**Background**

Warehouse operators and automation teams want to move and stack pallets without a driver, while their engineers still tune the navigation on site. They need a self-driving pedestrian pallet stacker that a person can also walk with and drive by hand. We expect to sell 100 a year.

**Goals**

- Lift 1,400 kg, centred 600 mm from the fork heels, to 2,200 mm, and 900 kg to 2,700 mm.
- Raise the forks at 100 mm/s or more with the full load.
- Travel at 1.1 m/s or more, fully laden; climb and hold on a short 5% ramp; cross 10 mm door sills.
- Work three hours between charges: travelling half the time, with ten full lifts an hour.
- Let engineers work at a screen and keyboard on the truck, and move or add sensors.

**Constraints**

- Pallets: 1,100 x 1,100 x 150 mm with three runners. The two ways run from 92 to 352 mm each side of the middle, 115 mm high, and are open to the floor.
- Truck at most 2,250 mm long (driving itself), 1,000 mm wide, and 2,500 mm high with forks down. At most 3,900 mm high with forks up, unladen.
- Turning radius at most 1,600 mm. Mass at most 1,100 kg with battery.
- Dry indoor concrete floors, 5 to 40 °C.
- Site chargers: 24 V, 50 A, meeting the truck's left side 200 mm above the floor. The battery must come out without a crane.
- Safety to ISO 3691-4; people may walk in the aisles.
- Works cost below €25,000, with tools written off over the first 200 trucks.
- The maker is a small industrial-truck builder with a welding hall, machine shop and paint line. Foundries, moulders, gear cutters, printing bureaus, electronics assemblers and truck-component dealers supply the rest.

# The design

**Where the weight can go**

1. **Load cases.** The payload weighs 13.7 kN and acts 600 mm from the heels. Truck and load together are 2,350 kg. The hard cases are the full load at the heels, 900 kg at the top of the lift, and the laden truck on the ramp.

2. **Legs under the forks.** A counterbalanced truck would hold about 1,400 kg x 0.75 m = 1,050 kg m ahead of its front axle. At 1,100 kg it would need its centre of gravity 0.95 m behind that axle, and the length limit leaves only about 1.1 m of body. Legs outside a 1,100 pallet break the width limit. So two legs run through the pallet's open ways, with the forks over them at ±245 mm. The legs are 88.9 x 54 bar with their tops at 78.8 mm. The forks' tops come down to 90 mm, 25 mm under the pallet's deck.

3. **One steered drive wheel.** The load rollers cannot steer, so the truck must turn about a point on their line. Two differentially driven rear wheels would drag them sideways. A single driven wheel, 1,200 mm behind the rollers' pivots and steered ±90°, does not. Two sprung castors beside it steady the truck; each pushes with only about 330 N, so on a flat floor the drive wheel keeps its grip.

**Reaching 2,700 through a 2,500 door**

4. **Two-stage mast.** A single mast would stand over 3 m tall; a third stage adds rails that the door does not demand. Two nested stages close to 1,965 mm. The rams move 1,455 mm and leaf chains double it, so the forks travel from 90 to 3,000 mm. A switch stops the pump at 2,980 mm.

5. **Less load at the top.** At full lift only 259 mm separates the outer mast's top rollers from the inner mast's foot rollers. With 900 kg, 8.8 kN x 0.86 m / 0.259 m is 29 kN, or 15 kN a side; 1,400 kg would give 23 kN. Above 2,500 mm a pressure sensor therefore stops the lift at more than 900 kg.

6. **Rams sealed at the rod.** With a carriage of about 115 kg and an inner mast of about 155 kg, the rams push 2 x (1,400 + 115) + 155 = 3,185 kg, or 31 kN. Two 31.75 mm rods do that at just under 20 MPa; the 23 MPa relief valve allows 36 kN. They take 2.3 l of oil. Pistons sealed in the 40 mm bores would take 3.7 l, more than the 3.5 l tank that fits the rear corner. The 2.1 cm³ pump at 2,800 rpm, less about 8% for leakage, moves the rods at about 57 mm/s and the forks at 114. Each ram has a hose-burst valve.

7. **Forks.** Each is a bent 6.35 mm channel with two 12.7 mm ribs, doubled by 9.5 mm plates at the heel. Half the load gives 6.9 kN x 0.6 m = 4.1 kN m. The ribs and doublers alone, 63.65 mm deep, see about 137 MPa in S355. The last 200 mm narrow to a nose about 40 mm wide, to find the pallet's way.

**Driving and turning a laden truck**

8. **Traction.** At 2% rolling resistance the level floor needs 461 N, or 53 N m at the 230 mm wheel. The 5% ramp needs 186 N m. A 1.5 kW motor through 26:1 gives 120 N m steadily and 300 N m briefly, so ramps must be short. The 12 N m brake holds 312 N m at the wheel. The motor stands on the steering axis and turns with the wheel; its leads roll round it in a loop.

9. **Steering.** If the drive wheel carries 6 kN, turning it on the spot takes about 0.8 x 6,000 N x 75/4 mm = 90 N m. The geared motor gives 140 N m through 20 and 100 teeth. The large gear is also the gearbox's lid, which saves height. A four-point slewing ring carries the unit under a 15.9 mm plate.

10. **Sills.** Load rollers rock in pairs by ±15°, and the lowest fixed part of the legs is 18 mm off the floor. The castors spring 14 mm: 10 for the sill, 2 for wear of the drive tyre and 2 to spare. With 8 mm they would meet their stops on a narrow 10 mm sill, and could lift the load off the drive wheel, the only one braked. The truck's centre of gravity lies about 0.8 m behind the rollers' pivots and the load's 55 mm ahead of them, so the rear carries (950 x 0.8 - 1,400 x 0.055) / 1.2 = 570 kg, or 5.6 kN. On the sill, with a worn tyre, the two castors take 2 x 80 N/mm x 16 mm = 2.6 kN of that, and 3 kN stays on the drive wheel.

**People, software and power**

11. **Seeing.** The lidar's window starts at 2,170 mm, so it looks over the mast until the forks pass 500 mm. Two safety scanners look out at 152 mm through a 24 mm gap between skirt and hood. The truck therefore travels hood first.

12. **An open aluminium frame.** Welded brackets would fix every sensor's place. T-slot profiles let engineers move them, and carry monitor, keyboard and computer. The tray and monitor stand in the tiller's sweep, so the tiller swings only ±36° and the wheel steers 2.5 times as far.

13. **Battery.** A 24 V, 160 Ah (5 h) gel battery weighs 150 kg. It rolls out of the left side on six rollers, above the charging contacts.

**How 100 a year are made**

- Chassis, mast and carriage: laser-cut plate, sawn bar and mast channel, welded. Bores that must line up are reamed after welding.
- Gear case: sand cast in grey iron round one core, because one oil bath serves both gear stages. It asks for draft and walls of 8 mm.
- Spur wheel and pinions: hobbed, case hardened and ground. The large steering gear: hobbed in C45 and not hardened. Pins and shafts: turned.
- Hood and top cover: vacuum formed in 3 mm ABS with 3° draft. Injection tools spread over 200 trucks would weigh on the cost.
- Tiller head and grips: sintered nylon, with no tool.
- Bought: motors, brake, bevel set, bearings, wheels, castors, chains, pump, valves, battery, drives, scanners, lidar and computer.

**Cables and hoses**

- The rams' hoses turn at 52 mm radius; the hose allows 45.
- The fork sensors' lead runs over its own groove in one chain sheave.

**Order of assembly**

1. Weld and paint chassis, inner mast, carriage and tiller parts.
2. Fit load rollers and castors, then the tiller.
3. Fit the wall units; build the drive unit, raise it from below and screw it to the drive plate from above.
4. Lower the rams in. Run the carriage into the inner mast, and both into the outer mast.
5. Fit top rollers and power pack; reeve the chains.
6. Build the frame and its equipment.
7. Roll in the battery; fit scanners and covers.

For service, the brake lifts off in place under the top cover, and the battery comes out after its hatch, its two plugs and one stop screw.

**Check against the brief**

- 1,400 kg to 2,200 mm: met, to 2,500. 900 kg to 2,700 mm: met, to 2,980. Sideways stability at height, and wear of the mast's roller tracks: to be tested.
- Lift speed: 114 mm/s against 100, met by calculation.
- Travel: 1.3 m/s hood first against 1.1, met; forks first it drives itself at only 0.3 m/s. Ramp: met on torque; tyre grip to be tested. Sills: 18 mm clear, and the castors' 14 mm covers the sill and the tyre's wear, so the clearance is met by calculation. The climb is not shown: at a square edge two 80 mm rollers under 8.7 kN need a push of about 7.7 kN, and the drive wheel gives 2.6, so only momentum takes them over. The least run-up speed must be worked out; if 0.3 m/s forks first is too slow, the buyer must be asked for ramped sills. The crossing, and braking on it, to be tested. The truck can lean about 3° before a castor's stop holds it, so the test of sideways stability must include them.
- Three hours: about 0.4 kW travelling, 0.15 lifting and 0.2 for electronics, from 3.1 kWh usable, gives four. To be tested.
- Screen at 1,412 mm, keyboard at 1,020 and sensors movable along T-slots: met.
- Pallet: met, but only 12 mm lies between fork and outer runner. Entry is to be tested; if it fails, forks and legs must move inward, where 58 mm is free.
- Length 1,994 mm of 2,250 with the tiller upright and straight, width 872 of 1,000, height 2,240 of 2,500: met. Raised height 3,488 of 3,900 at the backrest: met.
- Turning radius 1,390 mm of 1,600 over the body: met; driven by hand, the lowered tiller swings wider, and its radius has yet to be worked out. Mass 950 kg of 1,100: met, to be weighed.
- Charger: contacts on the left side at 200 mm, for 50 A: met. Battery removal: met without a crane, given a table at 376 mm to roll it onto, which the model does not include yet. Floor and temperature: to be tested.
- ISO 3691-4: not met, and the rest to be tested. Forks first, no safety scanner covers the way ahead, only the fork-tip sensors, so speed is held to 0.3 m/s. That is the weakest point. Before release a further safety scanner must watch the way ahead of forks and load, and stop the truck through the safety relay; where it can see past a pallet, and how it lets the forks into one, have to be worked out, and it adds to the cost. The model does not yet have this further scanner.
- Hand driving: met, ±36° of tiller steering the full ±90°, with the short tiller swing as its price; how steadily a person can steer so is to be tried.
- Cost: not costed; every part and tool must be priced against the €25,000 before release. Formed covers, welded plate, printed tiller parts and catalogue units serve it.

design.py (build123d, millimetres) builds the pieces and their assembly, and ends with product, the parts list, where each made piece names the folder of its shop programs. Its other words: bodies: what moves as one, the first standing still; joins: how the copies of a body hold; joints: a tree, each at 0 in the pose drawn; stops: copies that meet at the end of a range; loops: pins that close a linkage; couples: gears, screws, belts and cables; rolls: how it runs on the floor; springs: their two ends; cables: drawn only; order: each copy with the way it comes from, and how far; show: about six seconds of the product at work; along: threaded on before the wire is fixed; carries: the load of its use; yearly: how many are made in a year; spec: the ratings, loads, sizes and flows of such a product; drives: what moves each axis; tools: tool points with their payload. Part 1 of 6:

FILE: design.py
"""Self-driving pedestrian pallet stacker, 1,400 kg: +x toward the fork tips, x = 0 at the mast's front face."""

import functools
import math

from build123d import *


# ---------------------------------------------------------------- stock
SHEET_1, SHEET_2, SHEET_3, PLATE_5, PLATE_6, PLATE_8, PLATE_10, PLATE_13, PLATE_16 = 0.91, 1.9, 3.04, 4.76, 6.35, 7.94, 9.53, 12.7, 15.88
CLEAR = {3: 3.4, 4: 4.5, 5: 5.5, 6: 6.6, 8: 9, 10: 11, 12: 13.5, 16: 17.5}  # clearance holes by thread
PITCH = {3: 0.5, 4: 0.7, 5: 0.8, 6: 1, 8: 1.25, 10: 1.5, 12: 1.75, 16: 2}
SUNK_8 = 18  # countersink for ISO 10642 M8
EDGE_BREAK = 0.4  # chamfer on the cut edges of plates that a hand meets; milled or ground on, and not drawn
TIGHT, PRESS = 0.012, 0.03  # interference at a bearing's seat (k5, N7), and what a hole for a pressed pin or bush is reamed under
SIDES = (-1, 1)  # right (near) and left (far)
UP, DOWN, AHEAD, BACK, LEFT, RIGHT = (0, 0, 1), (0, 0, -1), (1, 0, 0), (-1, 0, 0), (0, 1, 0), (0, -1, 0)

# ---------------------------------------------------------------- pose and travel
STROKE = 1455  # of the cylinders; the forks go twice as far
RAISED = 155  # inner mast above its lowest place
PAYLOAD, LOAD_CENTRE, DERATED_FROM = 1400, 600, 2500  # over that fork height, up to 3,000, the lift stops with more than 900 kg
FORK_TOP = 90
TILLER_YAW, TILLER_PITCH, STEER_LOCK = 21, 85, 90
TILLER_SWING = STEER_LOCK / 2.5  # the wheel steers 2.5 times as far as the tiller, whose grips stay 25 clear of tray and monitor at any pitch

# ---------------------------------------------------------------- chassis
HALF_WIDTH, SILL_Z, DECK_Z = 400, 35, 800
INSIDE = HALF_WIDTH - PLATE_6
BEND_6 = 10  # inside radius in 6.35 plate
PANEL_X, WALL_X, BULKHEAD_X = -435, -415, -200  # rear edge of the side panels; rear faces of the two walls
SKIRT_CORNER_X, SKIRT_TIP_X, SKIRT_CORNER_R, SKIRT_BOW_R = -678, -770, 160, 1000
SKIRT_STEP_X, SKIRT_REAR_Z, SKIRT_NEAR_Z, SKIRT_FAR_Z = -612, 140, 205, 462
SKIRT_CENTRE = (SKIRT_CORNER_X + SKIRT_CORNER_R * math.tan(math.atan2(HALF_WIDTH, SKIRT_CORNER_X - SKIRT_TIP_X) / 2), HALF_WIDTH - SKIRT_CORNER_R)
LEG_Y, LEG_W, LEG_H, LEG_TOP, LEG_X0, LEG_X1, LEG_TIP_X = 245, 88.9, 53.975, 78.8, -330, 545, 785  # the fork ribs pass the cheeks with 8.8 a side
LEG_Z = LEG_TOP - LEG_H
BASE_TOP = LEG_TOP + PLATE_16
FOOT_BAR = (200, 38.1, 44.45)
NOSE_BAR, CHEEK_X0, CHEEK_Z = (38.1, 31.75), 450, 18
PLATE_Z = 333  # underside of the drive plate
FLOOR_Z = PLATE_Z + PLATE_16
BAY_Y = -195  # the drive plate leaves the near corner to the power pack
HATCH_X0, HATCH_X1, HATCH_TOP = -407, -201.5, 786  # battery opening in the far side
HATCH_SCREWS = [(x, z) for x in (-424, -182) for z in (390, 570, 750)]
CHARGER, CHARGER_AT = (120, 70, 20), (-280, 200)  # charging contacts on the far side
CHARGER_SCREWS = [(CHARGER_AT[0] + s * 50, CHARGER_AT[1]) for s in SIDES]

# ---------------------------------------------------------------- idle wheels
ROCKER_X, ROLLER_D, ROLLER_W, ROLLER_SPAN, AXLE_D = 645, 80, 70, 104, 20
ROLLER_BEARING = (AXLE_D, 47, 14)  # 6204
SHIM, ROLLER_SHIM = 2, 1
ROCKER_STOP_R, ROCKER_STOP_D, ROCKER_STOP_L, ROCKER_SLOT = 24, 10, 30, 11
ROCKER_TILT = 15  # 27 between the rollers: more than the legs clear, so no sill loads the stops; the forks travel 20 or more up
CASTOR_X, CASTOR_Y, CASTOR_H, CASTOR_D, CASTOR_W, CASTOR_TRAIL = -520, 285, 167, 115, 55, 35
CASTOR_PLATE, CASTOR_HOLES = (165, 130), [(a * 70, b * 52.5) for a in SIDES for b in SIDES]
CASTOR_PIVOT, CASTOR_LIFT, CASTOR_STOP = (33, CASTOR_D / 2 - CASTOR_H), 12, (22, 8)  # its swing arm rises 12 degrees, 14 at the wheel: a sill of 10, 2 of tyre wear and 2 to spare; the stop pin's radius and size
CASTOR_SPRING, CASTOR_SPRING_Y, CASTOR_SPRING_ZS = (15, 22), 42, (-92, -34.1)  # they push with 330 N a castor, so the drive wheel keeps its load
CASTOR_SHIMS = 3  # over each castor; one comes out for each 2 that the drive tyre wears
CASTOR_SHELF_Z, CASTOR_SHELF_XS = CASTOR_H + CASTOR_SHIMS * SHEET_2, (SKIRT_STEP_X + 6, PANEL_X + 30)
CASTOR_WEB_Y, CASTOR_WEB_XS, CASTOR_WEB_KNEE = 183, (-490, -330), (-515, 232)  # its inner face, its ends at the drive plate, its corner under the steering pinion

# ---------------------------------------------------------------- hood and top cover
COVER_WALL = 3
HOOD_CORNER_X, HOOD_TIP_X, HOOD_CORNER_R, HOOD_BOW_R, HOOD_EDGE_R = -664, -754, 150, 1000, 18
HOOD_RIM_X, HOOD_Z0, HOOD_Z1, HOOD_LEAN, DRAFT = -618, 143, 560, 3.8, 3
HOOD_PLANE = Plane((-729, 0, HOOD_Z0)).rotated((0, HOOD_LEAN, 0))
HOOD_POST, HOOD_POST_Y, HOOD_POST_Z, HOOD_SCREWS = (31.75, 9.525, 310), 251, 55, (20, 290)
COVER_X0, COVER_X1, COVER_Y0, COVER_CROWN_Y, COVER_Z, COVER_SHOULDER_Z = -616, -436, -203, 115, 552, 500
COVER_SCREWS = [(x, y) for x in (-585, -455) for y in (-140, 70)]
SCANNER, SCANNER_AT, SCANNER_Z, SCANNER_BEAM = (80, 80, 95), (-662, 190), 85, 67  # two safety scanners look out between skirt and hood
SCANNER_BODY, SCANNER_HEAD, SCANNER_HOLES = 50, (60, 76), [(a * 30, b * 30) for a in SIDES for b in SIDES]
HOOD_FOOT_Z = 2 * (SCANNER_Z + SCANNER_BEAM) - SKIRT_REAR_Z  # their beams lie midway in the gap, 152 over the floor

# ---------------------------------------------------------------- mast (inner mast and carriage are sized at their lowest place)
RAIL_D, RAIL_W, RAIL_WALL = 120.65, 50.8, 12.7
RAIL_X, MAST_REAR = -RAIL_D / 2, -RAIL_D
MAST_GAP_X = -124  # fixed pieces stay behind this, clear of the inner mast
OUTER_Y, OUTER_TOP = 330, 1880
INNER_Y, INNER_Z0, MAST_H = 275.7, 85, 1965
INNER_TOP, INNER_GAP = MAST_H - PLATE_16, INNER_Y - RAIL_W
BAND_Z, BAND_X, BAND_Y, BAND_KNEE, BAND_BEND = 1600, -238, 150, (-170, 325), 12.7
MAST_ROLLER, TOP_ROLLER = (35, 94.8, 25), (35, 72, 29)  # bore, outside, width
SIDE_GAP, SIDE_PLAY = OUTER_Y - RAIL_WALL - INNER_Y, 0.3  # from each stage to the web outside it, and the play left at a wear pad
PAD, PAD_SPIGOT = (44, 5), (16, 10)  # side-thrust pads in the ends of all eight roller pins
PAD_STACK = SIDE_PLAY + PAD[1] + SHIM
STUB_SPIGOT, STUB_LENGTH = 25, SIDE_GAP - PAD_STACK
STUB_SHOULDER = STUB_LENGTH - MAST_ROLLER[2]
STUB_COLLAR, STUB_WELD = 50, 6  # its two seams bear 16 kN and 350 N m at under 50 MPa
FOOT_ROLLER_Z, TOP_ROLLER_X, TOP_ROLLER_Y, TOP_ROLLER_Z = 130, -50.5, INNER_Y + PAD_STACK, OUTER_TOP - TOP_ROLLER[1] / 2
TOP_PIN_FLANGE, TOP_PIN_SCREW_R, TOP_SPACER_D = (70, 8), 27, 45
FIN, FIN_Z0, FIN_Z1 = (19.05, 38.1), 200, 1900
FIN_X = TOP_ROLLER_X - TOP_ROLLER[1] / 2 - 0.1 - FIN[0] / 2
LOWER_TIE_H, UPPER_TIE_Z = 130, 1780
CHAIN_Y, CHAIN_D, CHAIN_R, SHEAVE_X, SHEAVE_Z, SHEAVE_D, SHEAVE_W = 140, 18, 61, -86, 1872, 126, 46
CHAIN_GROOVE, LEAD_GROOVE, SHEAVE_RIM = 24, 8, 4
SHEAVE_BEARING, SHEAVE_PIN_HEAD = (25, 62, 17), (31, 5)  # 6305
SHEAVE_Y = CHAIN_Y - CHAIN_GROOVE / 2 - SHEAVE_RIM
HANGER_YS = (SHEAVE_Y - SHIM - PLATE_13, SHEAVE_Y + SHEAVE_W + SHIM)
ANCHOR_D, ANCHOR_SHANK, ANCHOR_PIN_Z, ANCHOR_LIFT = 28, 96, 26, 56  # each draws down 37: a chain of 121 pitches is taken up by 3.9%
ANCHOR_END_R = 7.5  # under half the chain's pitch of 15.875, so the next link's plates clear the fingers
ANCHOR_HEAD, ANCHOR_APEX = ANCHOR_PIN_Z + ANCHOR_END_R, ANCHOR_PIN_Z + ANCHOR_END_R / math.sin(math.radians(45))  # its top, and where its flanks would meet
ANCHOR_SLOT, ANCHOR_SLOT_YS = (2.6, ANCHOR_END_R + 9), (-4.9, 0, 4.9)  # for the three inner plates of a BL534 leaf chain
CHAIN_PIN, CHAIN_PIN_HEAD, CHAIN_PIN_HOLE = 5.94, (9, 2), 6  # the pin of BL534, ISO 4347 LH1034
E_CLIP = (5, 11, 0.7, 4.1)  # DIN 6799: groove, outside, thickness, mouth
GUSSET_Y, GUSSET_H = 106, 240
RATING_PLATE, RATING_PLATE_AT = (55, 150), (-42, 1485)  # on the near outer rail
LIMIT_ZS, LIMIT_GAP = (FIN_Z0 + (DERATED_FROM - FORK_TOP) / 2, FIN_Z0 + STROKE - 10), 2  # derating and top switches: each drops out as the fin's lower end passes

# ---------------------------------------------------------------- lift cylinders
# Displacement rams, sealed at the rod: the two take 2.3 l of the tank's 3.5, and lift the rated load at 195 bar.
RAM_X, RAM_Y, RAM_BORE, BARREL_D, ROD_D, COLLAR_D = -158, 70, 40, 50.8, 31.75, 63
RAM_BASE_H, RAM_SPIGOT, RAM_PORT_Z, RAM_PORT_X, RAM_PORT_FACE = 45, 6, 22, 22, 22
WELD_GROOVE, ROD_LEAD_IN = 4, (0.5, 3)
PISTON_H, PISTON_SCREW_Z, ROD_SEAT, BLEED_Z = 50, 14, 4, 6
PISTON_Z = BASE_TOP + RAM_BASE_H + RAM_SPIGOT
BARREL_TOP = PISTON_Z + PISTON_H + STROKE
ROD_LENGTH = INNER_TOP - (PISTON_Z + PISTON_H - ROD_SEAT)
COLLAR_LAP, GLAND_H, GLAND_NOSE, GLAND_THREAD, GLAND_FLANGE, THREAD_RELIEF = 15, 55, (45, 25), 48, 10, 4
WEAR_RING, ROD_SEAL, GLAND_O_RING, WIPER = (36.9, 26, 10), (39.75, 7, 7), (40, 17, 4), (39.75, 56, 5)  # groove diameter, place, width
PORT, PORT_DEPTH = 14, 14  # M14 x 1.5 oil ports
TEE_X, TEE_Z = -262, BASE_TOP + RAM_PORT_Z
HOSE_Y = 182
HOSE_BEND, HOSE_TURN_Y = (RAM_X - TEE_X) / 2, 132  # each ram's hose turns through the bulkhead in a half circle

# ---------------------------------------------------------------- carriage and forks
FORK_L, FORK_W, FORK_H, HEEL_X = 1150, 190, 60, 100
FACE_X, FACE_TOP = HEEL_X - PLATE_16, 235
FORK_TONGUE, TONGUE_TAPER, TONGUE_SLIT, TONGUE_NOSE, TONGUE_HS = 200, 16, 9, 30, (47, 34)  # the tip narrows to lead into the pallet
HEEL_LOW, DOUBLER_END = 20, 440  # the ribs are deeper and doubled at the heel
SHELF_Z = FACE_TOP - PLATE_16
RIB_Y = FORK_W / 2 - PLATE_6 - BEND_6 - PLATE_13
CHEEK_Y, CHEEK_TOP, CARRIAGE_ROLLER_ZS = INNER_Y - RAIL_WALL - SIDE_GAP, 485, (137, 440)
CHEEK_IN = CHEEK_Y - PLATE_16
CHEEK_FOOT_XS = (10, 70)
CROSS_BAR, CROSS_BAR_AT = (15.875, 63.5), (36, 440)
HOOP_D, HOOP_WALL, HOOP_R, HOOP_TOP, HOOP_RAIL_Z, HOOP_VENT_Z = 25.4, 2, 50, 565, 380, 30
HOOP_X, HOOP_Y = FACE_X - HOOP_D / 2, LEG_Y + RIB_Y + PLATE_13 / 2
SHELF_WING = (30, HOOP_Y + 15)  # its rear edge and outer end
SLAT, SLAT_YS = (25.4, 6.35), (-100, 0, 100)
HEEL_SWITCH, HEEL_SWITCH_Y, HEEL_SWITCH_Z, HEEL_HOLES = (20, 150, 22), 290, 168, [(0, -40), (0, 40)]
HEEL_SCREW_ZS = [HEEL_SWITCH_Z + z for _, z in HEEL_HOLES]
TIP_PLATE_X, TIP_SENSOR_Z = HEEL_X + FORK_L - 120, 66
JUNCTION, JUNCTION_X, JUNCTION_HOLES, LEAD_Y, CHEEK_WAY_X = (40, 90, 22), 30, [(0, -30), (0, 30)], CHAIN_Y + 32, 50  # the fork sensors' wiring
PALLET, PALLET_X, PALLET_DECK, PALLET_WAY = (1100, 1100, 150), 130, 35, (92, 352)

# ---------------------------------------------------------------- drive unit
STEER_X, WHEEL_D, WHEEL_W = -555, 230, 75
AXLE_Z = WHEEL_D / 2
SPUR_M, MOTOR_TEETH, SPUR_TEETH, BEVEL_TEETH = 2, 17, 59, (6, 45)
STEER_M, STEER_TEETH, STEER_PINION_TEETH, BACKLASH = 3, 100, 20, 0.15
PINION_Y = SPUR_M * (MOTOR_TEETH + SPUR_TEETH) / 2
STEER_MOTOR_Y = STEER_M * (STEER_TEETH + STEER_PINION_TEETH) / 2
CASE_TOP, GASKET, CASE_FLANGE_R, CASE_FLANGE_T, CASE_ROOF_Z, CASE_FLOOR_Z = 283.5, 0.5, 145, 14, 233, 241
CHAMBER_RS, CASE_WALL = (30, 64), 8  # round the motor's pinion and round the spur wheel
NECK_WEB, NECK_WEB_YS, NECK_FLARE = (122, 12), (47, 105), (96, 14, 50)  # two webs and a cone (its place and radii) lead the wheel's load from the drum into the chamber's walls
OIL_LEVEL_Z, FILLER_D, BREATHER_AT = 262, 22, (0, 131)  # filled to the level plug, the spur wheel dips
FILLER_Y = PINION_Y + CHAMBER_RS[1] + CASE_WALL + 2
CASE_OIL_WAY, CASE_OIL_WAY_R = 10, 38
SETTING_SHIM = 0.46  # under the cover and under the cartridge; cut from 0.3 to 0.76 thick, and chosen at assembly
DRUM_R, DRUM_BORE, DRUM_NOSE_Y, DRUM_FLOOR_Y, DRUM_FACE_Y, DRUM_SCREW_R, DRUM_SPIGOT = 83, 140, 34, 60, 112, 76.5, 10
DRUM_LEAD_IN, COVER_FACE_Y, COVER_GROOVE = 2, DRUM_FACE_Y + SETTING_SHIM, (-6.5, -2.5)
LID_Z, LID_T, LID_BORE, LID_SCREW_R, LID_COUNTERBORE = CASE_TOP + GASKET, 20, 82, 132, (15, 9)
SLEWING, SLEWING_SCREW_RS = (115, 240, 28), (69.5, 108.5)
RING_RECESS = 2  # the slewing ring's pilot in the drive plate
MOTOR_Z = PLATE_Z + RING_RECESS
SLEWING_Z = MOTOR_Z - SLEWING[2]
SHAFT_BEARING, PINION_BEARING = (30, 62, 17.25, 16, 14), (20, 47, 15.25, 14, 12)  # 30206 and 30204: bore, outside, width, cone, cup
TAPER_ROLLERS = {30: (7.5, 16, 13.856, 11.927, -100.123, 111.295), 20: (6.3, 14, 13.134, 11.067, -77.809, 87.262)}  # their rollers: diameter, count, race and roller angles, apex, reach
SHAFT_CUP_YS, CROWN_YS, OIL_SEAL = (45, 121.25), (64.25, 104), (40, 52, 7)
SHAFT_FLANGE, WHEEL_SCREW_R, WHEEL_WEB, WHEEL_PILOT = (104, 20, 32), 40, 6, 45
SHAFT_SHOULDER_Y = SHAFT_CUP_YS[0] + SHAFT_BEARING[2] - SHAFT_BEARING[3]
SHAFT_END_Y = CROWN_YS[1] + SHAFT_BEARING[3]
CARTRIDGE_D, CARTRIDGE_Z, CARTRIDGE_FLANGE, CARTRIDGE_SCREW_R, PINION_CUP_ZS = 58, 189, (88, 5), 37, (201.25, 232)
CARTRIDGE_SEAT_Z, PINION_SHIM = CASE_FLOOR_Z + SETTING_SHIM, 1
CONE_ZS = [z + s * (PINION_BEARING[2] - PINION_BEARING[3]) for z, s in zip(PINION_CUP_ZS, SIDES)]  # the cones' facing ends
SPUR_Z, SPUR_W, PINION_W, STEER_PINION_W = 254, 18, 20, 18
SPUR_HUB_Z = PINION_CUP_ZS[1] + PINION_BEARING[2]
MOTOR_D, MOTOR_H, MOTOR_WAY, MOTOR_SHAFT, STEER_SHAFT = 160, 154, 182, 14, 20
BRAKE, BRAKE_SCREW_R, ENCODER = (103, 42.8), 45, (44, 14)
BRAKE_Z, BRAKE_SHAFT = MOTOR_Z + MOTOR_H, 21
STEER_MOTOR, STEER_MOTOR_PILOT = (80, 160), 50
STEER_MOTOR_HOLES = [(a * 36, b * 36) for a in SIDES for b in SIDES]
KEY_PLAY = 0.05  # keyways in hubs are D10
KEYS = {14: (5, 16, 3, 2.3), 20: (6, 14, 3.5, 2.8), 30: (8, 36, 4, 3.3)}  # DIN 6885 by shaft: width, length, depth in shaft and in hub
CLIPS = {14: (13.4, 1), 16: (15.2, 1), 20: (19, 1.2), 25: (23.9, 1.2), 35: (33, 1.5)}  # DIN 471 by shaft: groove, thickness
PLUG_R = 56
CAM_RS, CAM_ANGLES, CAM_TRACK_R = (122, 153), (220, 320), 147  # the cam covers the home switch at every angle to one side of straight ahead, and at none to the other
STEER_END, STEER_STOP = STEER_LOCK + 2, (12, 40)  # its ends meet two pins just past full lock
TERMINAL_R, TERMINAL_ANGLES, TERMINAL_H = 66, (130, 112, 94), 16  # U, V, W
CLEAT, CLEAT_R, CLEAT_Y, CLEAT_HOLES = (62, 16, 20), 106, 90, [(-25, 0), (25, 0)]  # one on the motor, one on the drive plate
CLEAT_WAYS, CLEAT_PLATE_SCREWS = [(6, 91), (8, 101), (8, 111), (8, 121)], [(-64, -17), (-64, 17)]  # brake lead, U, V, W: diameter, and radius about the steering axis
LEAD_FORK, LEAD_ANGLE = (-75, 29), 145  # behind the motor's cleat the brake's lead forks, and enters brake and encoder at this angle
LOOP_ANGLE = 230  # where the leads turn up from the drive plate; this bend rolls half as far as the motor steers

# ---------------------------------------------------------------- power pack
PACK_X, PACK_Y, PACK_Z, PACK_PAD = -508, -298, 372, 3
PACK_EARS, PACK_EAR_R = [(s * 70, 51) for s in SIDES], 13  # from the manifold's middle; the pack hangs by two screws that face the rear
MANIFOLD_X0, MANIFOLD_W, MANIFOLD_H = -565, 114.3, 63.5
MANIFOLD_X1 = WALL_X - PACK_PAD - PLATE_10 - PACK_X
TANK_D, TANK_Z0, TANK_Z1, TANK_NECK = 176, 196, 358, 100
PUMP_MOTOR = (114, 158)
PUMP_MOTOR_HOLES = [(a * 46, b * 46) for a in SIDES for b in SIDES]
PUMP_HOLES, PACK_SCREW_YS = [(0, -22), (0, 22)], (-35, 35)
GALLERY_X, DRAIN_X, GAUGE_X, VALVE_Y, OIL_WAY = 25, -27, -2, 33, 8  # oil ways in the manifold
VALVE_ROOM, VALVE_SEAT = (12.5, 34), (10, 44)  # a cartridge valve's cavity: diameters and depths

# ---------------------------------------------------------------- tiller
TILLER_X, TILLER_Z, PIVOT_X = -497, 880, -60
COLUMN_D, COLUMN_BORE, COLUMN_Z0, COLUMN_Z1 = 88.9, 63.5, 575, 812
STEM_BEARING, STEM_BORE, STEM_FLANGE, STEM_SCREW_R = (35, 72, 17), 18, (62, 10), 25  # 6207
LOWER_BEARING_Z, YOKE_Z = COLUMN_Z0 + 4, COLUMN_Z1 + 2 + STEM_FLANGE[1]
YOKE_TOP = YOKE_Z + PLATE_10
SWING_SENSOR, SWING_SENSOR_SCREW_R = (88, 12), 40
LUG_Y, PIVOT_D, BUSH_D = 11.2, 16, 18
ARM, ARM_WALL, ARM_CORNER, ARM_LENGTH, ARM_ELBOW, ARM_LEAN = 50.8, 6.35, 8, 285, (-50, 60), 18.5
TILLER_STOP, TILLER_STOP_D = (30, 20), 12  # radius and angle of the stop pin
PITCH_SWITCH, DRIVING_PITCH = (39, 295), (15, 70)  # its radius and angle; in manual mode the truck is braked outside this part of the tiller's travel
PITCH_SWITCH_GAP = 0.8  # to the knuckle's lobe, which floats 0.5 each way
STRUT_FOOT, STRUT_PIN_S, STRUT_PIN_D = (-18, -21), 205, 8  # gas spring
HEAD_ROWS = [(105, 62, 62, 7), (140, 72, 80, 20), (190, 80, 92, 28), (250, 84, 96, 30), (295, 82, 92, 30), (328, 66, 78, 28)]  # along the arm, deep, wide, corner
HEAD_WALL, HEAD_PAD_X, GRIP_X, GRIP_D, GRIP_SEAT_Y, GRIP_ROOTS, THUMB_S = 3, 44, -12, 29, 50, (150, 268), 303
GRIP_PATH = [(62, GRIP_ROOTS[0]), (112, 172), (158, 203), (174, 230), (152, 252), (106, 259), (62, GRIP_ROOTS[1])]
KEYPAD_S, GRIP_FOOT, GRIP_BOSS, THUMB_BOSS = 228, 12, 22, 14
GRIP_SCREW_WAY = (13, 120)  # for washer, screw and driver: its width and length
CAP_S, CAP_SCREW_S, CAP_SEAT_X, CAP_TONGUE, CAP_INSERT = ARM_LENGTH + 2, 276, 43, (28, 37.5, 14), (5, 8)  # the head's top comes off, to reach the switches' nuts

# ---------------------------------------------------------------- aluminium frame
SECTIONS = {20: (6.2, 1.6, 5.2, 3.75, 6.1, 4.2), 30: (8.2, 2.1, 8.25, 4.6, 9, 6.8), 40: (8.2, 2.1, 12, 6, 13.5, 6.8)}  # slot, lip, half room, its depth, floor, core
FRAME_X, FRAME_Y, FRAME_TOP = -370, 305, 1765
FRAME_FACE, FRAME_SPAN = FRAME_Y + 15, 2 * FRAME_Y - 30
FOOT, FOOT_HOLES, UPRIGHT_Z = (30, 80), [(0, -28), (0, 28)], DECK_Z + PLATE_10
BRIDGE = (28, 38)  # a thick washer under each M8 head spans the profile's slot
SHELF_RAIL_Z, TOP_RAIL_Z, TIE_Z, GUARD_RAIL_X = 990, 1680, 1555, -218
POST_X, POST_Y, POST_Z0, POST_Z1, POST_SCREW_ZS = MAST_REAR - 20, FRAME_FACE - 20, 930, 1598, (1000, 1325, 1490)
JOINT_PLATE_XS = (POST_X - 38, POST_X)
NEAR_BRACE, FAR_BRACE = ((FRAME_X, 1750), (-262, TIE_Z)), ((FRAME_X, 1645), (-305, TIE_Z))
BOOM_Z, BOOM_X0, BOOM_X1 = TOP_RAIL_Z + 25, -705, FRAME_X + 20
BOOM_BRACE = ((FRAME_X, 1838), (-492, BOOM_Z))
STAY_Z, STAY_Y, STAY_FOOT, STRAP_W = 1822, 185, 28, 20
POLE_Z0, POLE_Z1, MOUNT_H = BOOM_Z + 10, 2068, 50
LIDAR_Z = POLE_Z1 + MOUNT_H + PLATE_5
LIDAR_D, LIDAR_HS, LIDAR_SCREW_R = 104, (47, 48, 22), 40
IMU_XS = (-555, -455)
BACK_PANEL, BACK_PANEL_SCREW_ZS, BACK_PANEL_TIE = (-530, -240, 1062, 1525), (1120, 1250), (-485, 1120)
MONITOR, SCREEN, MONITOR_AT, VESA = (280, 245, 38), (250, 192), (-416, 1412), 75  # VESA 75 mount
SHELF_TOP, SHELF_SCREW_YS = SHELF_RAIL_Z + 15 + SHEET_3, (-255, 48, 225)
COMPUTER, COMPUTER_AT, RADIO, RADIO_AT = (135, 250, 64), (-312, -100), (120, 120, 58), (-320, 135)
TRAY_X0, TRAY_X1, TRAY_Y, TRAY_Z, TRAY_LIP, TRAY_SCREW_ZS = -562, -250, -452, 1020, 36, (1040, 1090)
KEYBOARD, KEYBOARD_AT = (290, 108, 16), (-406, -390)
CONVERTER, CONVERTER_AT = (195, 60, 112), (-297, -366)
GUARD_X, GUARD_Y, GUARD_Z0, GUARD_SCREW_YS, GUARD_ANGLE = GUARD_RAIL_X - 15, 283, DECK_Z + 12, (-80, 80), 40

# ---------------------------------------------------------------- electrics
CONSOLE, CONSOLE_AT, SWITCH_BOX, SWITCH_BOX_AT, COVER_FOOT = (95, 152, 88), (-297.5, -296), (80, 180, 58), (240, 740), 24
CONSOLE_HOLES, SWITCH_BOX_HOLES = [[(a * (size[0] / 2 - 20), b * (size[1] / 2 + 15)) for a in SIDES for b in SIDES] for size in (CONSOLE, SWITCH_BOX)]
STOP_AT, KEY_AT, MODE_AT, RESET_AT, PANEL_HOLE = (0, -62), (0, -15), (0, 25), (0, 65), 22.3  # on the switch box, which faces the tiller
DECK_STOPS = [(-162, s * 360) for s in SIDES]  # and a stop button at each side, open from above
BOARD_T, IO_BOARD, IO_BOARD_AT, IO_SPACER, IO_HOLES = 1.6, (82, 116), (CONSOLE_AT[0], -306), 10, [(s * 36, y) for s in SIDES for y in (-53, 0, 53)]
IO_EDGE, SOCKET_PEG = [size / 2 for size in IO_BOARD], 4.7  # Micro-Fit 3.0, from the mouth
IO_SOCKETS = {  # their mouths
    "harness": (-IO_EDGE[0], 35), "computer": (-IO_EDGE[0], -24), "key switch": (7, IO_EDGE[1]),
    "safety relay": (IO_EDGE[0], -24), "lift encoder": (IO_EDGE[0], 11), "limit switches": (IO_EDGE[0], 24), "carriage": (IO_EDGE[0], 40),
}
SENSOR_BOARD, SENSOR_BOARD_AT, SENSOR_SPACER = (84, 78), (-358, 1756), 5
SENSOR_SOCKETS = {"lidar": (10, 29), "trunk": (10, -24), "camera": (-30, -16), "inertial unit": (-28, -28)}
SENSOR_HOLES = [(FRAME_X - SENSOR_BOARD_AT[0], s * 33) for s in SIDES]
RELAY, RELAY_AT = (66, 104, 98), (-315, -135)
BAY_XS = (WALL_X + PLATE_6, BULKHEAD_X)
BATTERY, BATTERY_AT = (190, 725, 390), (sum(BAY_XS) / 2, -22.5)
BED_ROLLER, BED_AXLE, BED_YS, BED_Z, GUIDE_H = (25, 186), (10, 204, 8), range(-340, 361, 140), FLOOR_Z + 15, 50  # it rolls out on six rollers, between two guides
BATTERY_Z = BED_Z + BED_ROLLER[0] / 2
HANDLE_XS, HANDLE_Z, HANDLE_D, BATTERY_PLUG_Z = (-60, 60), 620, 18, 455
BATTERY_STOP_AT = (-270, 335)  # a screw through the deck stops it with its centre of gravity 50 inside the last roller
BATTERY_SCREWS = [(BATTERY_AT[0] + x, HANDLE_Z) for x in HANDLE_XS]
TRACTION_DRIVE, TRACTION_DRIVE_AT = (125, 110, 45), (272, 415)
TRACTION_HOLES = [(a * 54, b * 46) for a in SIDES for b in SIDES]
STEER_DRIVE, STEER_DRIVE_AT = (100, 80, 36), (-545, 285)
CONTACTOR, CONTACTOR_ATS, FUSE, FUSE_AT, HORN_AT = (80, 56, 52), ((106, 395), (-140, 420)), (94, 26, 36), (112, 478), (-130, 500)
BRANCH_FUSES, BRANCH_FUSES_AT, BRANCH_FUSES_HOLES = (120, 64, 28), (228, 615), [(-53, 0), (53, 0)]  # both holders lie over the top cover, and open toward the tiller
CONTROL_FUSE, CONTROL_FUSE_AT, CONTROL_FUSE_HOLES = (90, 50, 26), (102, 615), [(-38, 0), (38, 0)]
SHELF_FUSES, SHELF_FUSES_AT, SHELF_FUSES_HOLES = (64, 36, 24), (-320, -250), [(-24, 0), (24, 0)]  # for the 12 V branches
WIRE_ENCODER, WIRE_ENCODER_HOLES = (58, 56, 70), [(0, -18), (0, 18)]
RELAY_HOLES, STEER_DRIVE_HOLES, CONTACTOR_HOLES, FUSE_HOLES = [(0, -45), (0, 45)], [(-44, 0), (44, 0)], [(-34, 0), (34, 0)], [(-40, 0), (40, 0)]
KEYBOARD_HOLES, CONVERTER_HOLES, COMPUTER_HOLES, RADIO_HOLES = [(-120, 0), (-20, 0)], [(-70, 0), (20, 0)], [(0, -100), (0, 100)], [(0, -40), (0, 40)]
VESA_HOLES = [(a * VESA / 2, b * VESA / 2) for a in SIDES for b in SIDES]
WALL_WAY, PLATE_WAYS, DECK_WAYS = (366, BATTERY_PLUG_Z), [(-604, -163), (-450, 365)], [(-160, s * 230) for s in SIDES]  # cable holes
GROMMET, WALL_SLOT = 24, (36, 70)


# ================================================================ sketch and feature helpers
def polar(r, count, start=0):
    return [(r * math.cos(a), r * math.sin(a)) for a in (math.radians(start + 360 * k / count) for k in range(count))]


def shifted(points, by):
    return [(x + by[0], y + by[1]) for x, y in points]


def pair(half, along_y=False):
    return [(0, s * half) if along_y else (s * half, 0) for s in SIDES]


def outline(*corners, on=Plane.XY):
    """A closed sketch through corners (x, y) or (x, y, radius)."""
    with BuildSketch(on) as sketch:
        Polygon(*[c[:2] for c in corners], align=None)
        for c in corners:
            if len(c) > 2:
                fillet(sketch.vertices().sort_by_distance((c[0], c[1], 0))[0], c[2])
    return sketch.sketch


def mirrored(*corners):
    """The corners, then their mirror images across the x axis."""
    return [*corners, *[(c[0], -c[1], *c[2:]) for c in corners[::-1] if c[1]]]


def oblong(x0, x1, y0, y1, r=0, on=Plane.XY):
    return outline(*[(x, y, r) if r else (x, y) for x, y in ((x0, y0), (x1, y0), (x1, y1), (x0, y1))], on=on)


def beside(path, gap):
    """The path moved to its left by gap; corner radii follow."""
    ways = [(Vector(*b[:2]) - Vector(*a[:2])).normalized() for a, b in zip(path, path[1:])]
    moved = []
    for c, a, b in zip(path, [ways[0], *ways], [*ways, ways[-1]]):
        p = Vector(*c[:2]) + Vector(-a.Y - b.Y, a.X + b.X) * (gap / (1 + a.dot(b)))
        moved.append((p.X, p.Y, c[2] - math.copysign(gap, a.cross(b).Z)) if len(c) > 2 else (p.X, p.Y))
    return moved


def folded(path, thickness, on=Plane.XY):
    """The section of a bent sheet that lies to the left of path."""
    return outline(*path, *beside(path, thickness)[::-1], on=on)


def turned(*corners):
    """The half section of a round piece through corners (diameter, z) or (diameter, z, chamfer)."""
    with BuildSketch(Plane.XZ) as sketch:
        Polygon(*[(c[0] / 2, c[1]) for c in corners], align=None)
        for c in corners:
            if len(c) > 2:
                chamfer(sketch.vertices().sort_by_distance((c[0] / 2, c[1], 0))[0], c[2])
    return sketch.sketch


def annulus(bore, outside, z0, z1):
    return turned((bore, z0), (outside, z0), (outside, z1), (bore, z1))


def clip_groove(d, z):
    """Half section of a DIN 471 groove that begins at z."""
    return annulus(CLIPS[d][0], d + 2, z, z + CLIPS[d][1] + 0.1)


def holes(d, points, on=Plane.XY, depth=None):
    """Holes in the part being built: right through, or so deep behind the plane."""
    with Locations(*[on.location * Pos(*p) for p in points]):
        if depth:
            Cylinder(d / 2, depth, align=(Align.CENTER, Align.CENTER, Align.MAX), mode=Mode.SUBTRACT)
        else:
            Hole(d / 2)


def bosses(d, points, height, on=Plane.XY):
    with Locations(*[on.location * Pos(*p) for p in points]):
        Cylinder(d / 2, height, align=(Align.CENTER, Align.CENTER, Align.MIN))


def hexagon(across_flats, on=Plane.XY):
    with BuildSketch(on) as sketch:
        RegularPolygon(across_flats / 2, 6, major_radius=False)
    return sketch.sketch


def level(z):
    return Plane.XY.offset(z)


def face(point, way, x=None):
    """The plane through point that looks along way."""
    return Plane(point, x or (LEFT if abs(way[0]) == 1 else AHEAD), way)


def keyseat(d, z):
    """Sketch of the seat for a DIN 6885 key on the +x side of a shaft, drawn at its floor."""
    width, length, depth, _ = KEYS[d]
    with BuildSketch(face((d / 2 - depth, 0, z), AHEAD, UP)) as sketch:
        SlotOverall(length, width)
    return sketch.sketch


def keyway(d):
    width, _, _, depth = KEYS[d]
    return oblong(0, d / 2 + depth, -(width + KEY_PLAY) / 2, (width + KEY_PLAY) / 2)


def teeth(module, count, on=Plane.XY):
    """A 20 degree involute wheel with a tooth on +x."""
    pitch = module * count / 2
    base, tip, root = pitch * math.cos(math.radians(20)), pitch + module, pitch - 1.25 * module
    start = max(base, root)

    def involute(r):
        angle = math.acos(min(1, base / r))
        return math.tan(angle) - angle

    def point(tooth, side, r):
        angle = 2 * math.pi * tooth / count + side * ((math.pi * module / 2 - BACKLASH) / 2 / pitch + involute(pitch) - involute(r))
        return r * math.cos(angle), r * math.sin(angle)

    edges = []
    for k in range(count):
        for side in SIDES:
            edges.append(Edge.make_three_point_arc(*[point(k, side, r) for r in (start, (start + tip) / 2, tip)]))
            if start > root:
                edges.append(Edge.make_line(point(k, side, root), point(k, side, start)))
        edges += [Edge.make_line(point(k, -1, tip), point(k, 1, tip)), Edge.make_line(point(k, 1, root), point(k + 1, -1, root))]
    wheel = Face(Wire(edges))
    return on * (wheel if wheel.normal_at().Z > 0 else -wheel)


def slotted_corners(size):
    """Corners of a square T-slot profile."""
    slot, lip, room, depth, floor, _ = SECTIONS[size]
    h = size / 2
    half = [(h - 1, h), (slot / 2, h), (slot / 2, h - lip), (room, h - lip), (room, h - depth), (room - floor + depth, h - floor)]
    side = half + [(-x, y) for x, y in half[::-1]]
    return [p for turn in (lambda x, y: (x, y), lambda x, y: (-y, x), lambda x, y: (-x, -y), lambda x, y: (y, -x)) for p in (turn(*c) for c in side)]


def slotted(size):
    with BuildSketch() as sketch:
        Polygon(*slotted_corners(size), align=None)
        Circle(SECTIONS[size][5] / 2, mode=Mode.SUBTRACT)
    return sketch.sketch


def block(size, r=0):
    """The plan of a box of that size, about the origin."""
    return oblong(-size[0] / 2, size[0] / 2, -size[1] / 2, size[1] / 2, r)


# ================================================================ chassis; its plates are drawn from the truck's datum
SKIRT_PATH = [(PANEL_X, HALF_WIDTH), (SKIRT_CORNER_X, HALF_WIDTH, SKIRT_CORNER_R), (SKIRT_TIP_X, 0, SKIRT_BOW_R), (SKIRT_CORNER_X, -HALF_WIDTH, SKIRT_CORNER_R), (PANEL_X, -HALF_WIDTH)]
HOOD_PATH = [(-500, HALF_WIDTH), (HOOD_CORNER_X, HALF_WIDTH, HOOD_CORNER_R), (HOOD_TIP_X, 0, HOOD_BOW_R), (HOOD_CORNER_X, -HALF_WIDTH, HOOD_CORNER_R), (-500, -HALF_WIDTH)]
BAND_PATH = [(MAST_REAR, BAND_KNEE[1]), *[(x, y, BAND_BEND + PLATE_8) for x, y in mirrored(BAND_KNEE, (BAND_X, BAND_Y))], (MAST_REAR, -BAND_KNEE[1])]
LID_SCREWS, LID_DOWELS, DRUM_SCREWS, WHEEL_SCREWS = polar(LID_SCREW_R, 6), polar(LID_SCREW_R, 3, 210)[:2], polar(DRUM_SCREW_R, 6), polar(WHEEL_SCREW_R, 5, 36)
INNER_RING_SCREWS, OUTER_RING_SCREWS = [polar(r, 8, 22.5) for r in SLEWING_SCREW_RS]
CARTRIDGE_SCREWS, BRAKE_SCREWS, ENCODER_SCREWS = polar(CARTRIDGE_SCREW_R, 2, 35), polar(BRAKE_SCREW_R, 3, 60), pair(27, True)
HOME_AT = shifted(polar(CAM_TRACK_R, 1, CAM_ANGLES[0]), (STEER_X, 0))[0]
STEER_STOPS = [polar(CAM_TRACK_R, 1, a + s * (STEER_END + math.degrees(math.asin(STEER_STOP[0] / 2 / CAM_TRACK_R))))[0] for a, s in zip(CAM_ANGLES, SIDES)]
TERMINALS = [polar(TERMINAL_R, 1, a)[0] for a in TERMINAL_ANGLES]


def skirt_y(x):
    """Half the width over the skirt at x."""
    return SKIRT_CENTRE[1] + math.sqrt(SKIRT_CORNER_R**2 - min(0, x - SKIRT_CENTRE[0]) ** 2)


def make_skirt():
    x, y = SKIRT_CENTRE
    beyond = (2 * SKIRT_STEP_X - x, 2 * skirt_y(SKIRT_STEP_X) - y)
    with BuildPart() as skirt:
        extrude(folded(SKIRT_PATH, PLATE_6, level(SILL_Z)), SKIRT_FAR_Z - SILL_Z)
        extrude(outline(*mirrored((x, y), beyond, (SKIRT_TIP_X, beyond[1])), on=level(SKIRT_REAR_Z)), DECK_Z, mode=Mode.SUBTRACT)  # low under the hood
        extrude(oblong(SKIRT_TIP_X, 0, -2 * HALF_WIDTH, 0, on=level(SKIRT_NEAR_Z)), DECK_Z, mode=Mode.SUBTRACT)  # open at the power pack
    return skirt.part


def side_panel():
    path = [(PANEL_X, -HALF_WIDTH), (MAST_REAR, -HALF_WIDTH, BEND_6 + PLATE_6), (MAST_REAR, -OUTER_Y + 45)]
    with BuildPart() as panel:
        extrude(folded(path, PLATE_6, level(SILL_Z)), DECK_Z - SILL_Z)
        extrude(outline((PANEL_X, SILL_Z), (-150, SILL_Z), (-150, BASE_TOP), (0, BASE_TOP), (0, DECK_Z), (PANEL_X, DECK_Z, 18), on=Plane.XZ), 2 * HALF_WIDTH, mode=Mode.INTERSECT)
    return panel.part


def make_near_panel():
    return side_panel()


def make_far_panel():
    with BuildPart() as panel:
        add(side_panel().mirror(Plane.XZ))
        extrude(oblong(HATCH_X0, HATCH_X1, FLOOR_Z, HATCH_TOP, 4, Plane.XZ), -2 * HALF_WIDTH, mode=Mode.SUBTRACT)
        holes(6, HATCH_SCREWS + CHARGER_SCREWS, Plane.XZ)
        holes(26, [CHARGER_AT], Plane.XZ)
    return panel.part


def make_battery_hatch():
    with BuildPart() as hatch:
        extrude(oblong(PANEL_X, -171, FLOOR_Z - 12, DECK_Z - 4, 14), SHEET_3)
        holes(CLEAR[6], HATCH_SCREWS)
        holes(CLEAR[10], BATTERY_SCREWS)
        with BuildSketch():
            with Locations(((HATCH_X0 + HATCH_X1) / 2, 700)), GridLocations(0, 18, 1, 5):
                SlotOverall(130, 7)  # vents
        extrude(amount=SHEET_3, mode=Mode.SUBTRACT)
    return hatch.part


def make_battery_guide():
    """The square ends of the rollers' axles drop into its notches; it keeps the battery off the walls."""
    half, floor = BED_AXLE[2] / 2 + 0.3, BED_Z - FLOOR_Z - BED_AXLE[2] / 2
    with BuildPart() as guide:
        extrude(outline((5 - INSIDE, 0), (INSIDE - 5, 0), (INSIDE - 5, GUIDE_H, 20), (5 - INSIDE, GUIDE_H)), PLATE_8)
        for y in BED_YS:
            extrude(oblong(y - half, y + half, floor, GUIDE_H), PLATE_8, mode=Mode.SUBTRACT)
    return guide.part


def make_rear_wall():
    with BuildPart() as wall:
        extrude(oblong(-INSIDE, INSIDE, FLOOR_Z, DECK_Z - PLATE_6), PLATE_6)
        holes(6, shifted(TRACTION_HOLES, TRACTION_DRIVE_AT) + [HORN_AT])
        holes(5, [p for at in CONTACTOR_ATS for p in shifted(CONTACTOR_HOLES, at)] + shifted(FUSE_HOLES, FUSE_AT) + shifted(CONTROL_FUSE_HOLES, CONTROL_FUSE_AT))
        holes(5, shifted(BRANCH_FUSES_HOLES, BRANCH_FUSES_AT) + shifted([(y, x) for x, y in SWITCH_BOX_HOLES], SWITCH_BOX_AT))
        holes(8, shifted(PACK_EARS, (PACK_Y, PACK_Z + MANIFOLD_H / 2)))
        with BuildSketch():
            with Locations(WALL_WAY):
                SlotOverall(*WALL_SLOT[::-1], rotation=90)
        extrude(amount=PLATE_6, mode=Mode.SUBTRACT)
    return wall.part


def make_bulkhead():
    with BuildPart() as wall:
        extrude(oblong(-INSIDE, INSIDE, BASE_TOP, DECK_Z - PLATE_6), PLATE_6)
        holes(GROMMET, [(s * HOSE_Y, TEE_Z) for s in SIDES])
    return wall.part


def make_deck():
    front, notch = MAST_REAR - PLATE_6, BULKHEAD_X + PLATE_6
    with BuildPart() as deck:
        extrude(outline(*mirrored((notch, CHAIN_Y + 45, 10), (front, CHAIN_Y + 45), (front, INSIDE, BEND_6 + 1), (WALL_X, INSIDE))), PLATE_6)
        holes(8, [p for s in SIDES for p in shifted(FOOT_HOLES, (FRAME_X, s * FRAME_Y))])
        holes(10, [BATTERY_STOP_AT])
        holes(5, shifted(CONSOLE_HOLES, CONSOLE_AT) + shifted(RELAY_HOLES, RELAY_AT))
        holes(6, [(GUARD_X - SHEET_3 - 28, y) for y in GUARD_SCREW_YS])
        holes(3, shifted(IO_HOLES, IO_BOARD_AT))
        holes(PANEL_HOLE, DECK_STOPS)
        holes(GROMMET, DECK_WAYS)
    return deck.part


def make_base_plate():
    with BuildPart() as plate:
        extrude(outline(*mirrored((MAST_GAP_X, INNER_Y + 3), (MAST_REAR, INNER_Y + 3), (MAST_REAR, INSIDE), (LEG_X0, INSIDE))), PLATE_16)
        holes(25, [(RAM_X, s * RAM_Y) for s in SIDES])
        holes(CLEAR[5], shifted(WIRE_ENCODER_HOLES, (RAM_X, 0)))
        holes(CLEAR[6], [(TEE_X + 22, 0)])
    return plate.part


def make_drive_plate():
    lean = (FLOOR_Z - HOOD_Z0) * math.tan(math.radians(HOOD_LEAN))
    rear = [(x + lean, y, *r) for x, y, *r in beside(HOOD_PATH, COVER_WALL + HOOD_POST[1] + 0.1)]
    with BuildPart() as plate:
        extrude(outline((BULKHEAD_X, -INSIDE), (BULKHEAD_X, INSIDE), (PANEL_X, INSIDE), *rear, (WALL_X, rear[-1][1]), (WALL_X, -INSIDE)), PLATE_16)
        extrude(outline((WALL_X, BAY_Y, 20), (WALL_X, -2 * HALF_WIDTH), (HOOD_RIM_X - 8, -2 * HALF_WIDTH), (HOOD_RIM_X - 8, BAY_Y, 40)), PLATE_16, mode=Mode.SUBTRACT)
        holes(MOTOR_WAY, [(STEER_X, 0)])
        holes(SLEWING[1] + 0.05, [(0, 0)], face((STEER_X, 0, 0), DOWN), RING_RECESS)
        with Locations(*[(x + STEER_X, y, PLATE_16) for x, y in OUTER_RING_SCREWS]):
            CounterSinkHole(CLEAR[8] / 2, SUNK_8 / 2, counter_sink_angle=90)  # the motor's leads roll over these screws
        holes(STEER_MOTOR_PILOT, [(STEER_X, STEER_MOTOR_Y)])
        holes(6, shifted(STEER_MOTOR_HOLES, (STEER_X, STEER_MOTOR_Y)))
        holes(5, shifted(STEER_DRIVE_HOLES, STEER_DRIVE_AT) + shifted(CLEAT_HOLES, (STEER_X - CLEAT_R, CLEAT_Y)))
        holes(12, [HOME_AT])
        holes(STEER_STOP[0] - PRESS, shifted(STEER_STOPS, (STEER_X, 0)))
        holes(GROMMET, PLATE_WAYS)
    return plate.part


def inside_skirt():
    return outline((CASTOR_SHELF_XS[1], INSIDE), *beside(SKIRT_PATH, PLATE_6)[1:-1], (CASTOR_SHELF_XS[1], -INSIDE))

def make_castor_shelf():
    with BuildPart() as shelf:
        extrude(inside_skirt(), PLATE_13)
        extrude(oblong(*CASTOR_SHELF_XS, CASTOR_WEB_Y - 8, 2 * HALF_WIDTH, 8), PLATE_13, mode=Mode.INTERSECT)
        holes(10, shifted(CASTOR_HOLES, (CASTOR_X, CASTOR_Y)))
    return shelf.part


def make_castor_web():
    """It props the shelf's inner edge against the drive plate, under the rear wall."""
    (rear, front), (x0, x1), low = CASTOR_SHELF_XS, CASTOR_WEB_XS, CASTOR_SHELF_Z + PLATE_13
    with BuildPart() as web:
        extrude(outline((rear + 6, low), (front - 6, low), (x1, PLATE_Z - 15), (x1, PLATE_Z), (x0, PLATE_Z), (*CASTOR_WEB_KNEE, 30), (rear + 6, low + 20)), PLATE_8)
    return web.part


def make_castor_shim():
    with BuildPart() as shim:
        extrude(block(CASTOR_PLATE, 10), SHEET_2)
        holes(CLEAR[10], CASTOR_HOLES)
    return shim.part


def make_scanner_shelf():
    (x, y), half = SCANNER_AT, SCANNER[0] / 2 + 2
    with BuildPart() as shelf:
        extrude(inside_skirt(), PLATE_6)
        extrude(oblong(SKIRT_TIP_X, x + half, y - half, y + half, 8), PLATE_6, mode=Mode.INTERSECT)
        holes(CLEAR[5], shifted(SCANNER_HOLES, SCANNER_AT))
    return shelf.part


def bar(width, height, length):
    with BuildPart() as piece:
        extrude(block((width, height)), length)
    return piece.part


def make_leg():
    return bar(LEG_W, LEG_H, LEG_X1 - LEG_X0)


def make_mast_foot():
    return bar(FOOT_BAR[1], FOOT_BAR[2], FOOT_BAR[0])


def make_leg_nose():
    return bar(*NOSE_BAR, LEG_W)


def make_leg_cheek():
    """Drawn about the rocker's pivot."""
    tip, top, low = LEG_TIP_X - ROCKER_X, LEG_TOP - ROLLER_D / 2, CHEEK_Z - ROLLER_D / 2
    with BuildPart() as cheek:
        extrude(outline((CHEEK_X0 - ROCKER_X, LEG_Z + 8 - ROLLER_D / 2), (-90, low), (70, low), (tip, top - NOSE_BAR[1] - 6, 8), (tip, top, 6), (CHEEK_X0 - ROCKER_X, top)), PLATE_13)
        holes(AXLE_D, [(0, 0)])
        holes(ROCKER_STOP_D - PRESS, [(0, ROCKER_STOP_R)])
        holes(6, [(0, 0)], face((0, low, PLATE_13 / 2), RIGHT), -low)
    return cheek.part


def make_rocker():
    end, swing = ROLLER_SPAN / 2 + 20, ROCKER_TILT - math.degrees((ROCKER_SLOT - ROCKER_STOP_D) / 2 / ROCKER_STOP_R)
    with BuildPart() as rocker:
        extrude(outline((-end, -20, 18), (end, -20, 18), (end, 17, 14), (0, 39, 25), (-end, 17, 14)), PLATE_8)
        holes(AXLE_D, [(0, 0)])
        holes(AXLE_D - PRESS, pair(ROLLER_SPAN / 2))
        with BuildSketch():
            with BuildLine() as arc:
                CenterArc((0, 0), ROCKER_STOP_R, 90 - swing, 2 * swing)
            SlotArc(arc.edge(), ROCKER_SLOT)
        extrude(amount=PLATE_8, both=True, mode=Mode.SUBTRACT)
    return rocker.part


def make_roller_axle():
    end, shoulder, seat = ROLLER_W / 2 + ROLLER_SHIM + PLATE_8, ROLLER_W / 2 - ROLLER_BEARING[2], AXLE_D + TIGHT
    with BuildPart() as axle:
        revolve(turned((0, -end), (seat, -end, 1), (seat, -shoulder), (25, -shoulder), (25, shoulder), (seat, shoulder), (seat, end, 1), (0, end)), Axis.Z)
    return axle.part


def make_rocker_pin():
    end = LEG_W / 2 + PLATE_13
    with BuildPart() as pin:
        revolve(turned((0, -end), (AXLE_D - 0.06, -end, 1), (AXLE_D - 0.06, end, 1), (0, end)), Axis.Z)
    return pin.part


def make_hood_post():
    with BuildPart() as post:
        extrude(block(HOOD_POST), HOOD_POST[2])
        holes(6, [(0, z) for z in HOOD_SCREWS], Plane.XZ)
    return post.part


def make_cover_bracket():
    (x0, y0), (_, y1) = COVER_SCREWS[:2]
    with BuildPart() as bracket:
        extrude(outline((WALL_X, y0 - 15), (WALL_X, y1 + 15), (x0 - 15, y1 + 15, 10), (x0 - 15, y1 - 15, 10), (WALL_X - 22, y1 - 15, 8), (WALL_X - 22, y0 + 15, 8), (x0 - 15, y0 + 15, 10), (x0 - 15, y0 - 15, 10)), PLATE_10)
        holes(6, COVER_SCREWS)
    return bracket.part


# ================================================================ hood and top cover, vacuum formed
def hood_body(wall):
    """The hood's outside, or with wall its inside, run on past the rim and the foot."""
    slope = math.tan(math.radians(DRAFT))
    x0, x1 = HOOD_RIM_X - 140, HOOD_RIM_X + 25
    plan = shifted_path(beside(HOOD_PATH, wall), -HOOD_PLANE.origin.X)
    low, high = HOOD_Z0 - 25 + wall, HOOD_Z1 - wall
    with BuildPart() as body:
        extrude(outline(*plan, on=HOOD_PLANE.offset(-50)), HOOD_Z1)
        extrude(outline((x0, low + 140 * slope), (x1, low - 25 * slope), (x1, high + 25 * slope), (x0, high - 140 * slope), on=Plane.XZ), 2 * HALF_WIDTH, both=True, mode=Mode.INTERSECT)
        fillet([e for e in body.edges() if e.bounding_box().min.Z > high - 20 and e.center().X < x1 - 1], HOOD_EDGE_R - wall)
    return body.part


def shifted_path(path, x):
    return [(c[0] + x, *c[1:]) for c in path]


def hood_flat(side, z):
    """The plane on the hood's outer face at a post, z up from HOOD_Z0; it looks outward."""
    way = Vector(HOOD_CORNER_X - HOOD_TIP_X, side * HALF_WIDTH, 0).normalized()
    point = Vector(HOOD_TIP_X - HOOD_PLANE.origin.X, 0, z) + way * (HOOD_POST_Y / abs(way.Y))
    return Plane(HOOD_PLANE.location * Plane(point, way * -side, Vector(-abs(way.Y), side * way.X, 0)).location)


def make_rear_hood():
    with BuildPart() as hood:
        add(hood_body(0))
        add(hood_body(COVER_WALL), mode=Mode.SUBTRACT)
        split(bisect_by=Plane.YZ.offset(HOOD_RIM_X), keep=Keep.BOTTOM)
        split(bisect_by=level(HOOD_FOOT_Z))
        for side in SIDES:
            for z in HOOD_SCREWS:
                holes(8, [(0, 0)], hood_flat(side, HOOD_POST_Z + z).offset(1), 10)
    return hood.part
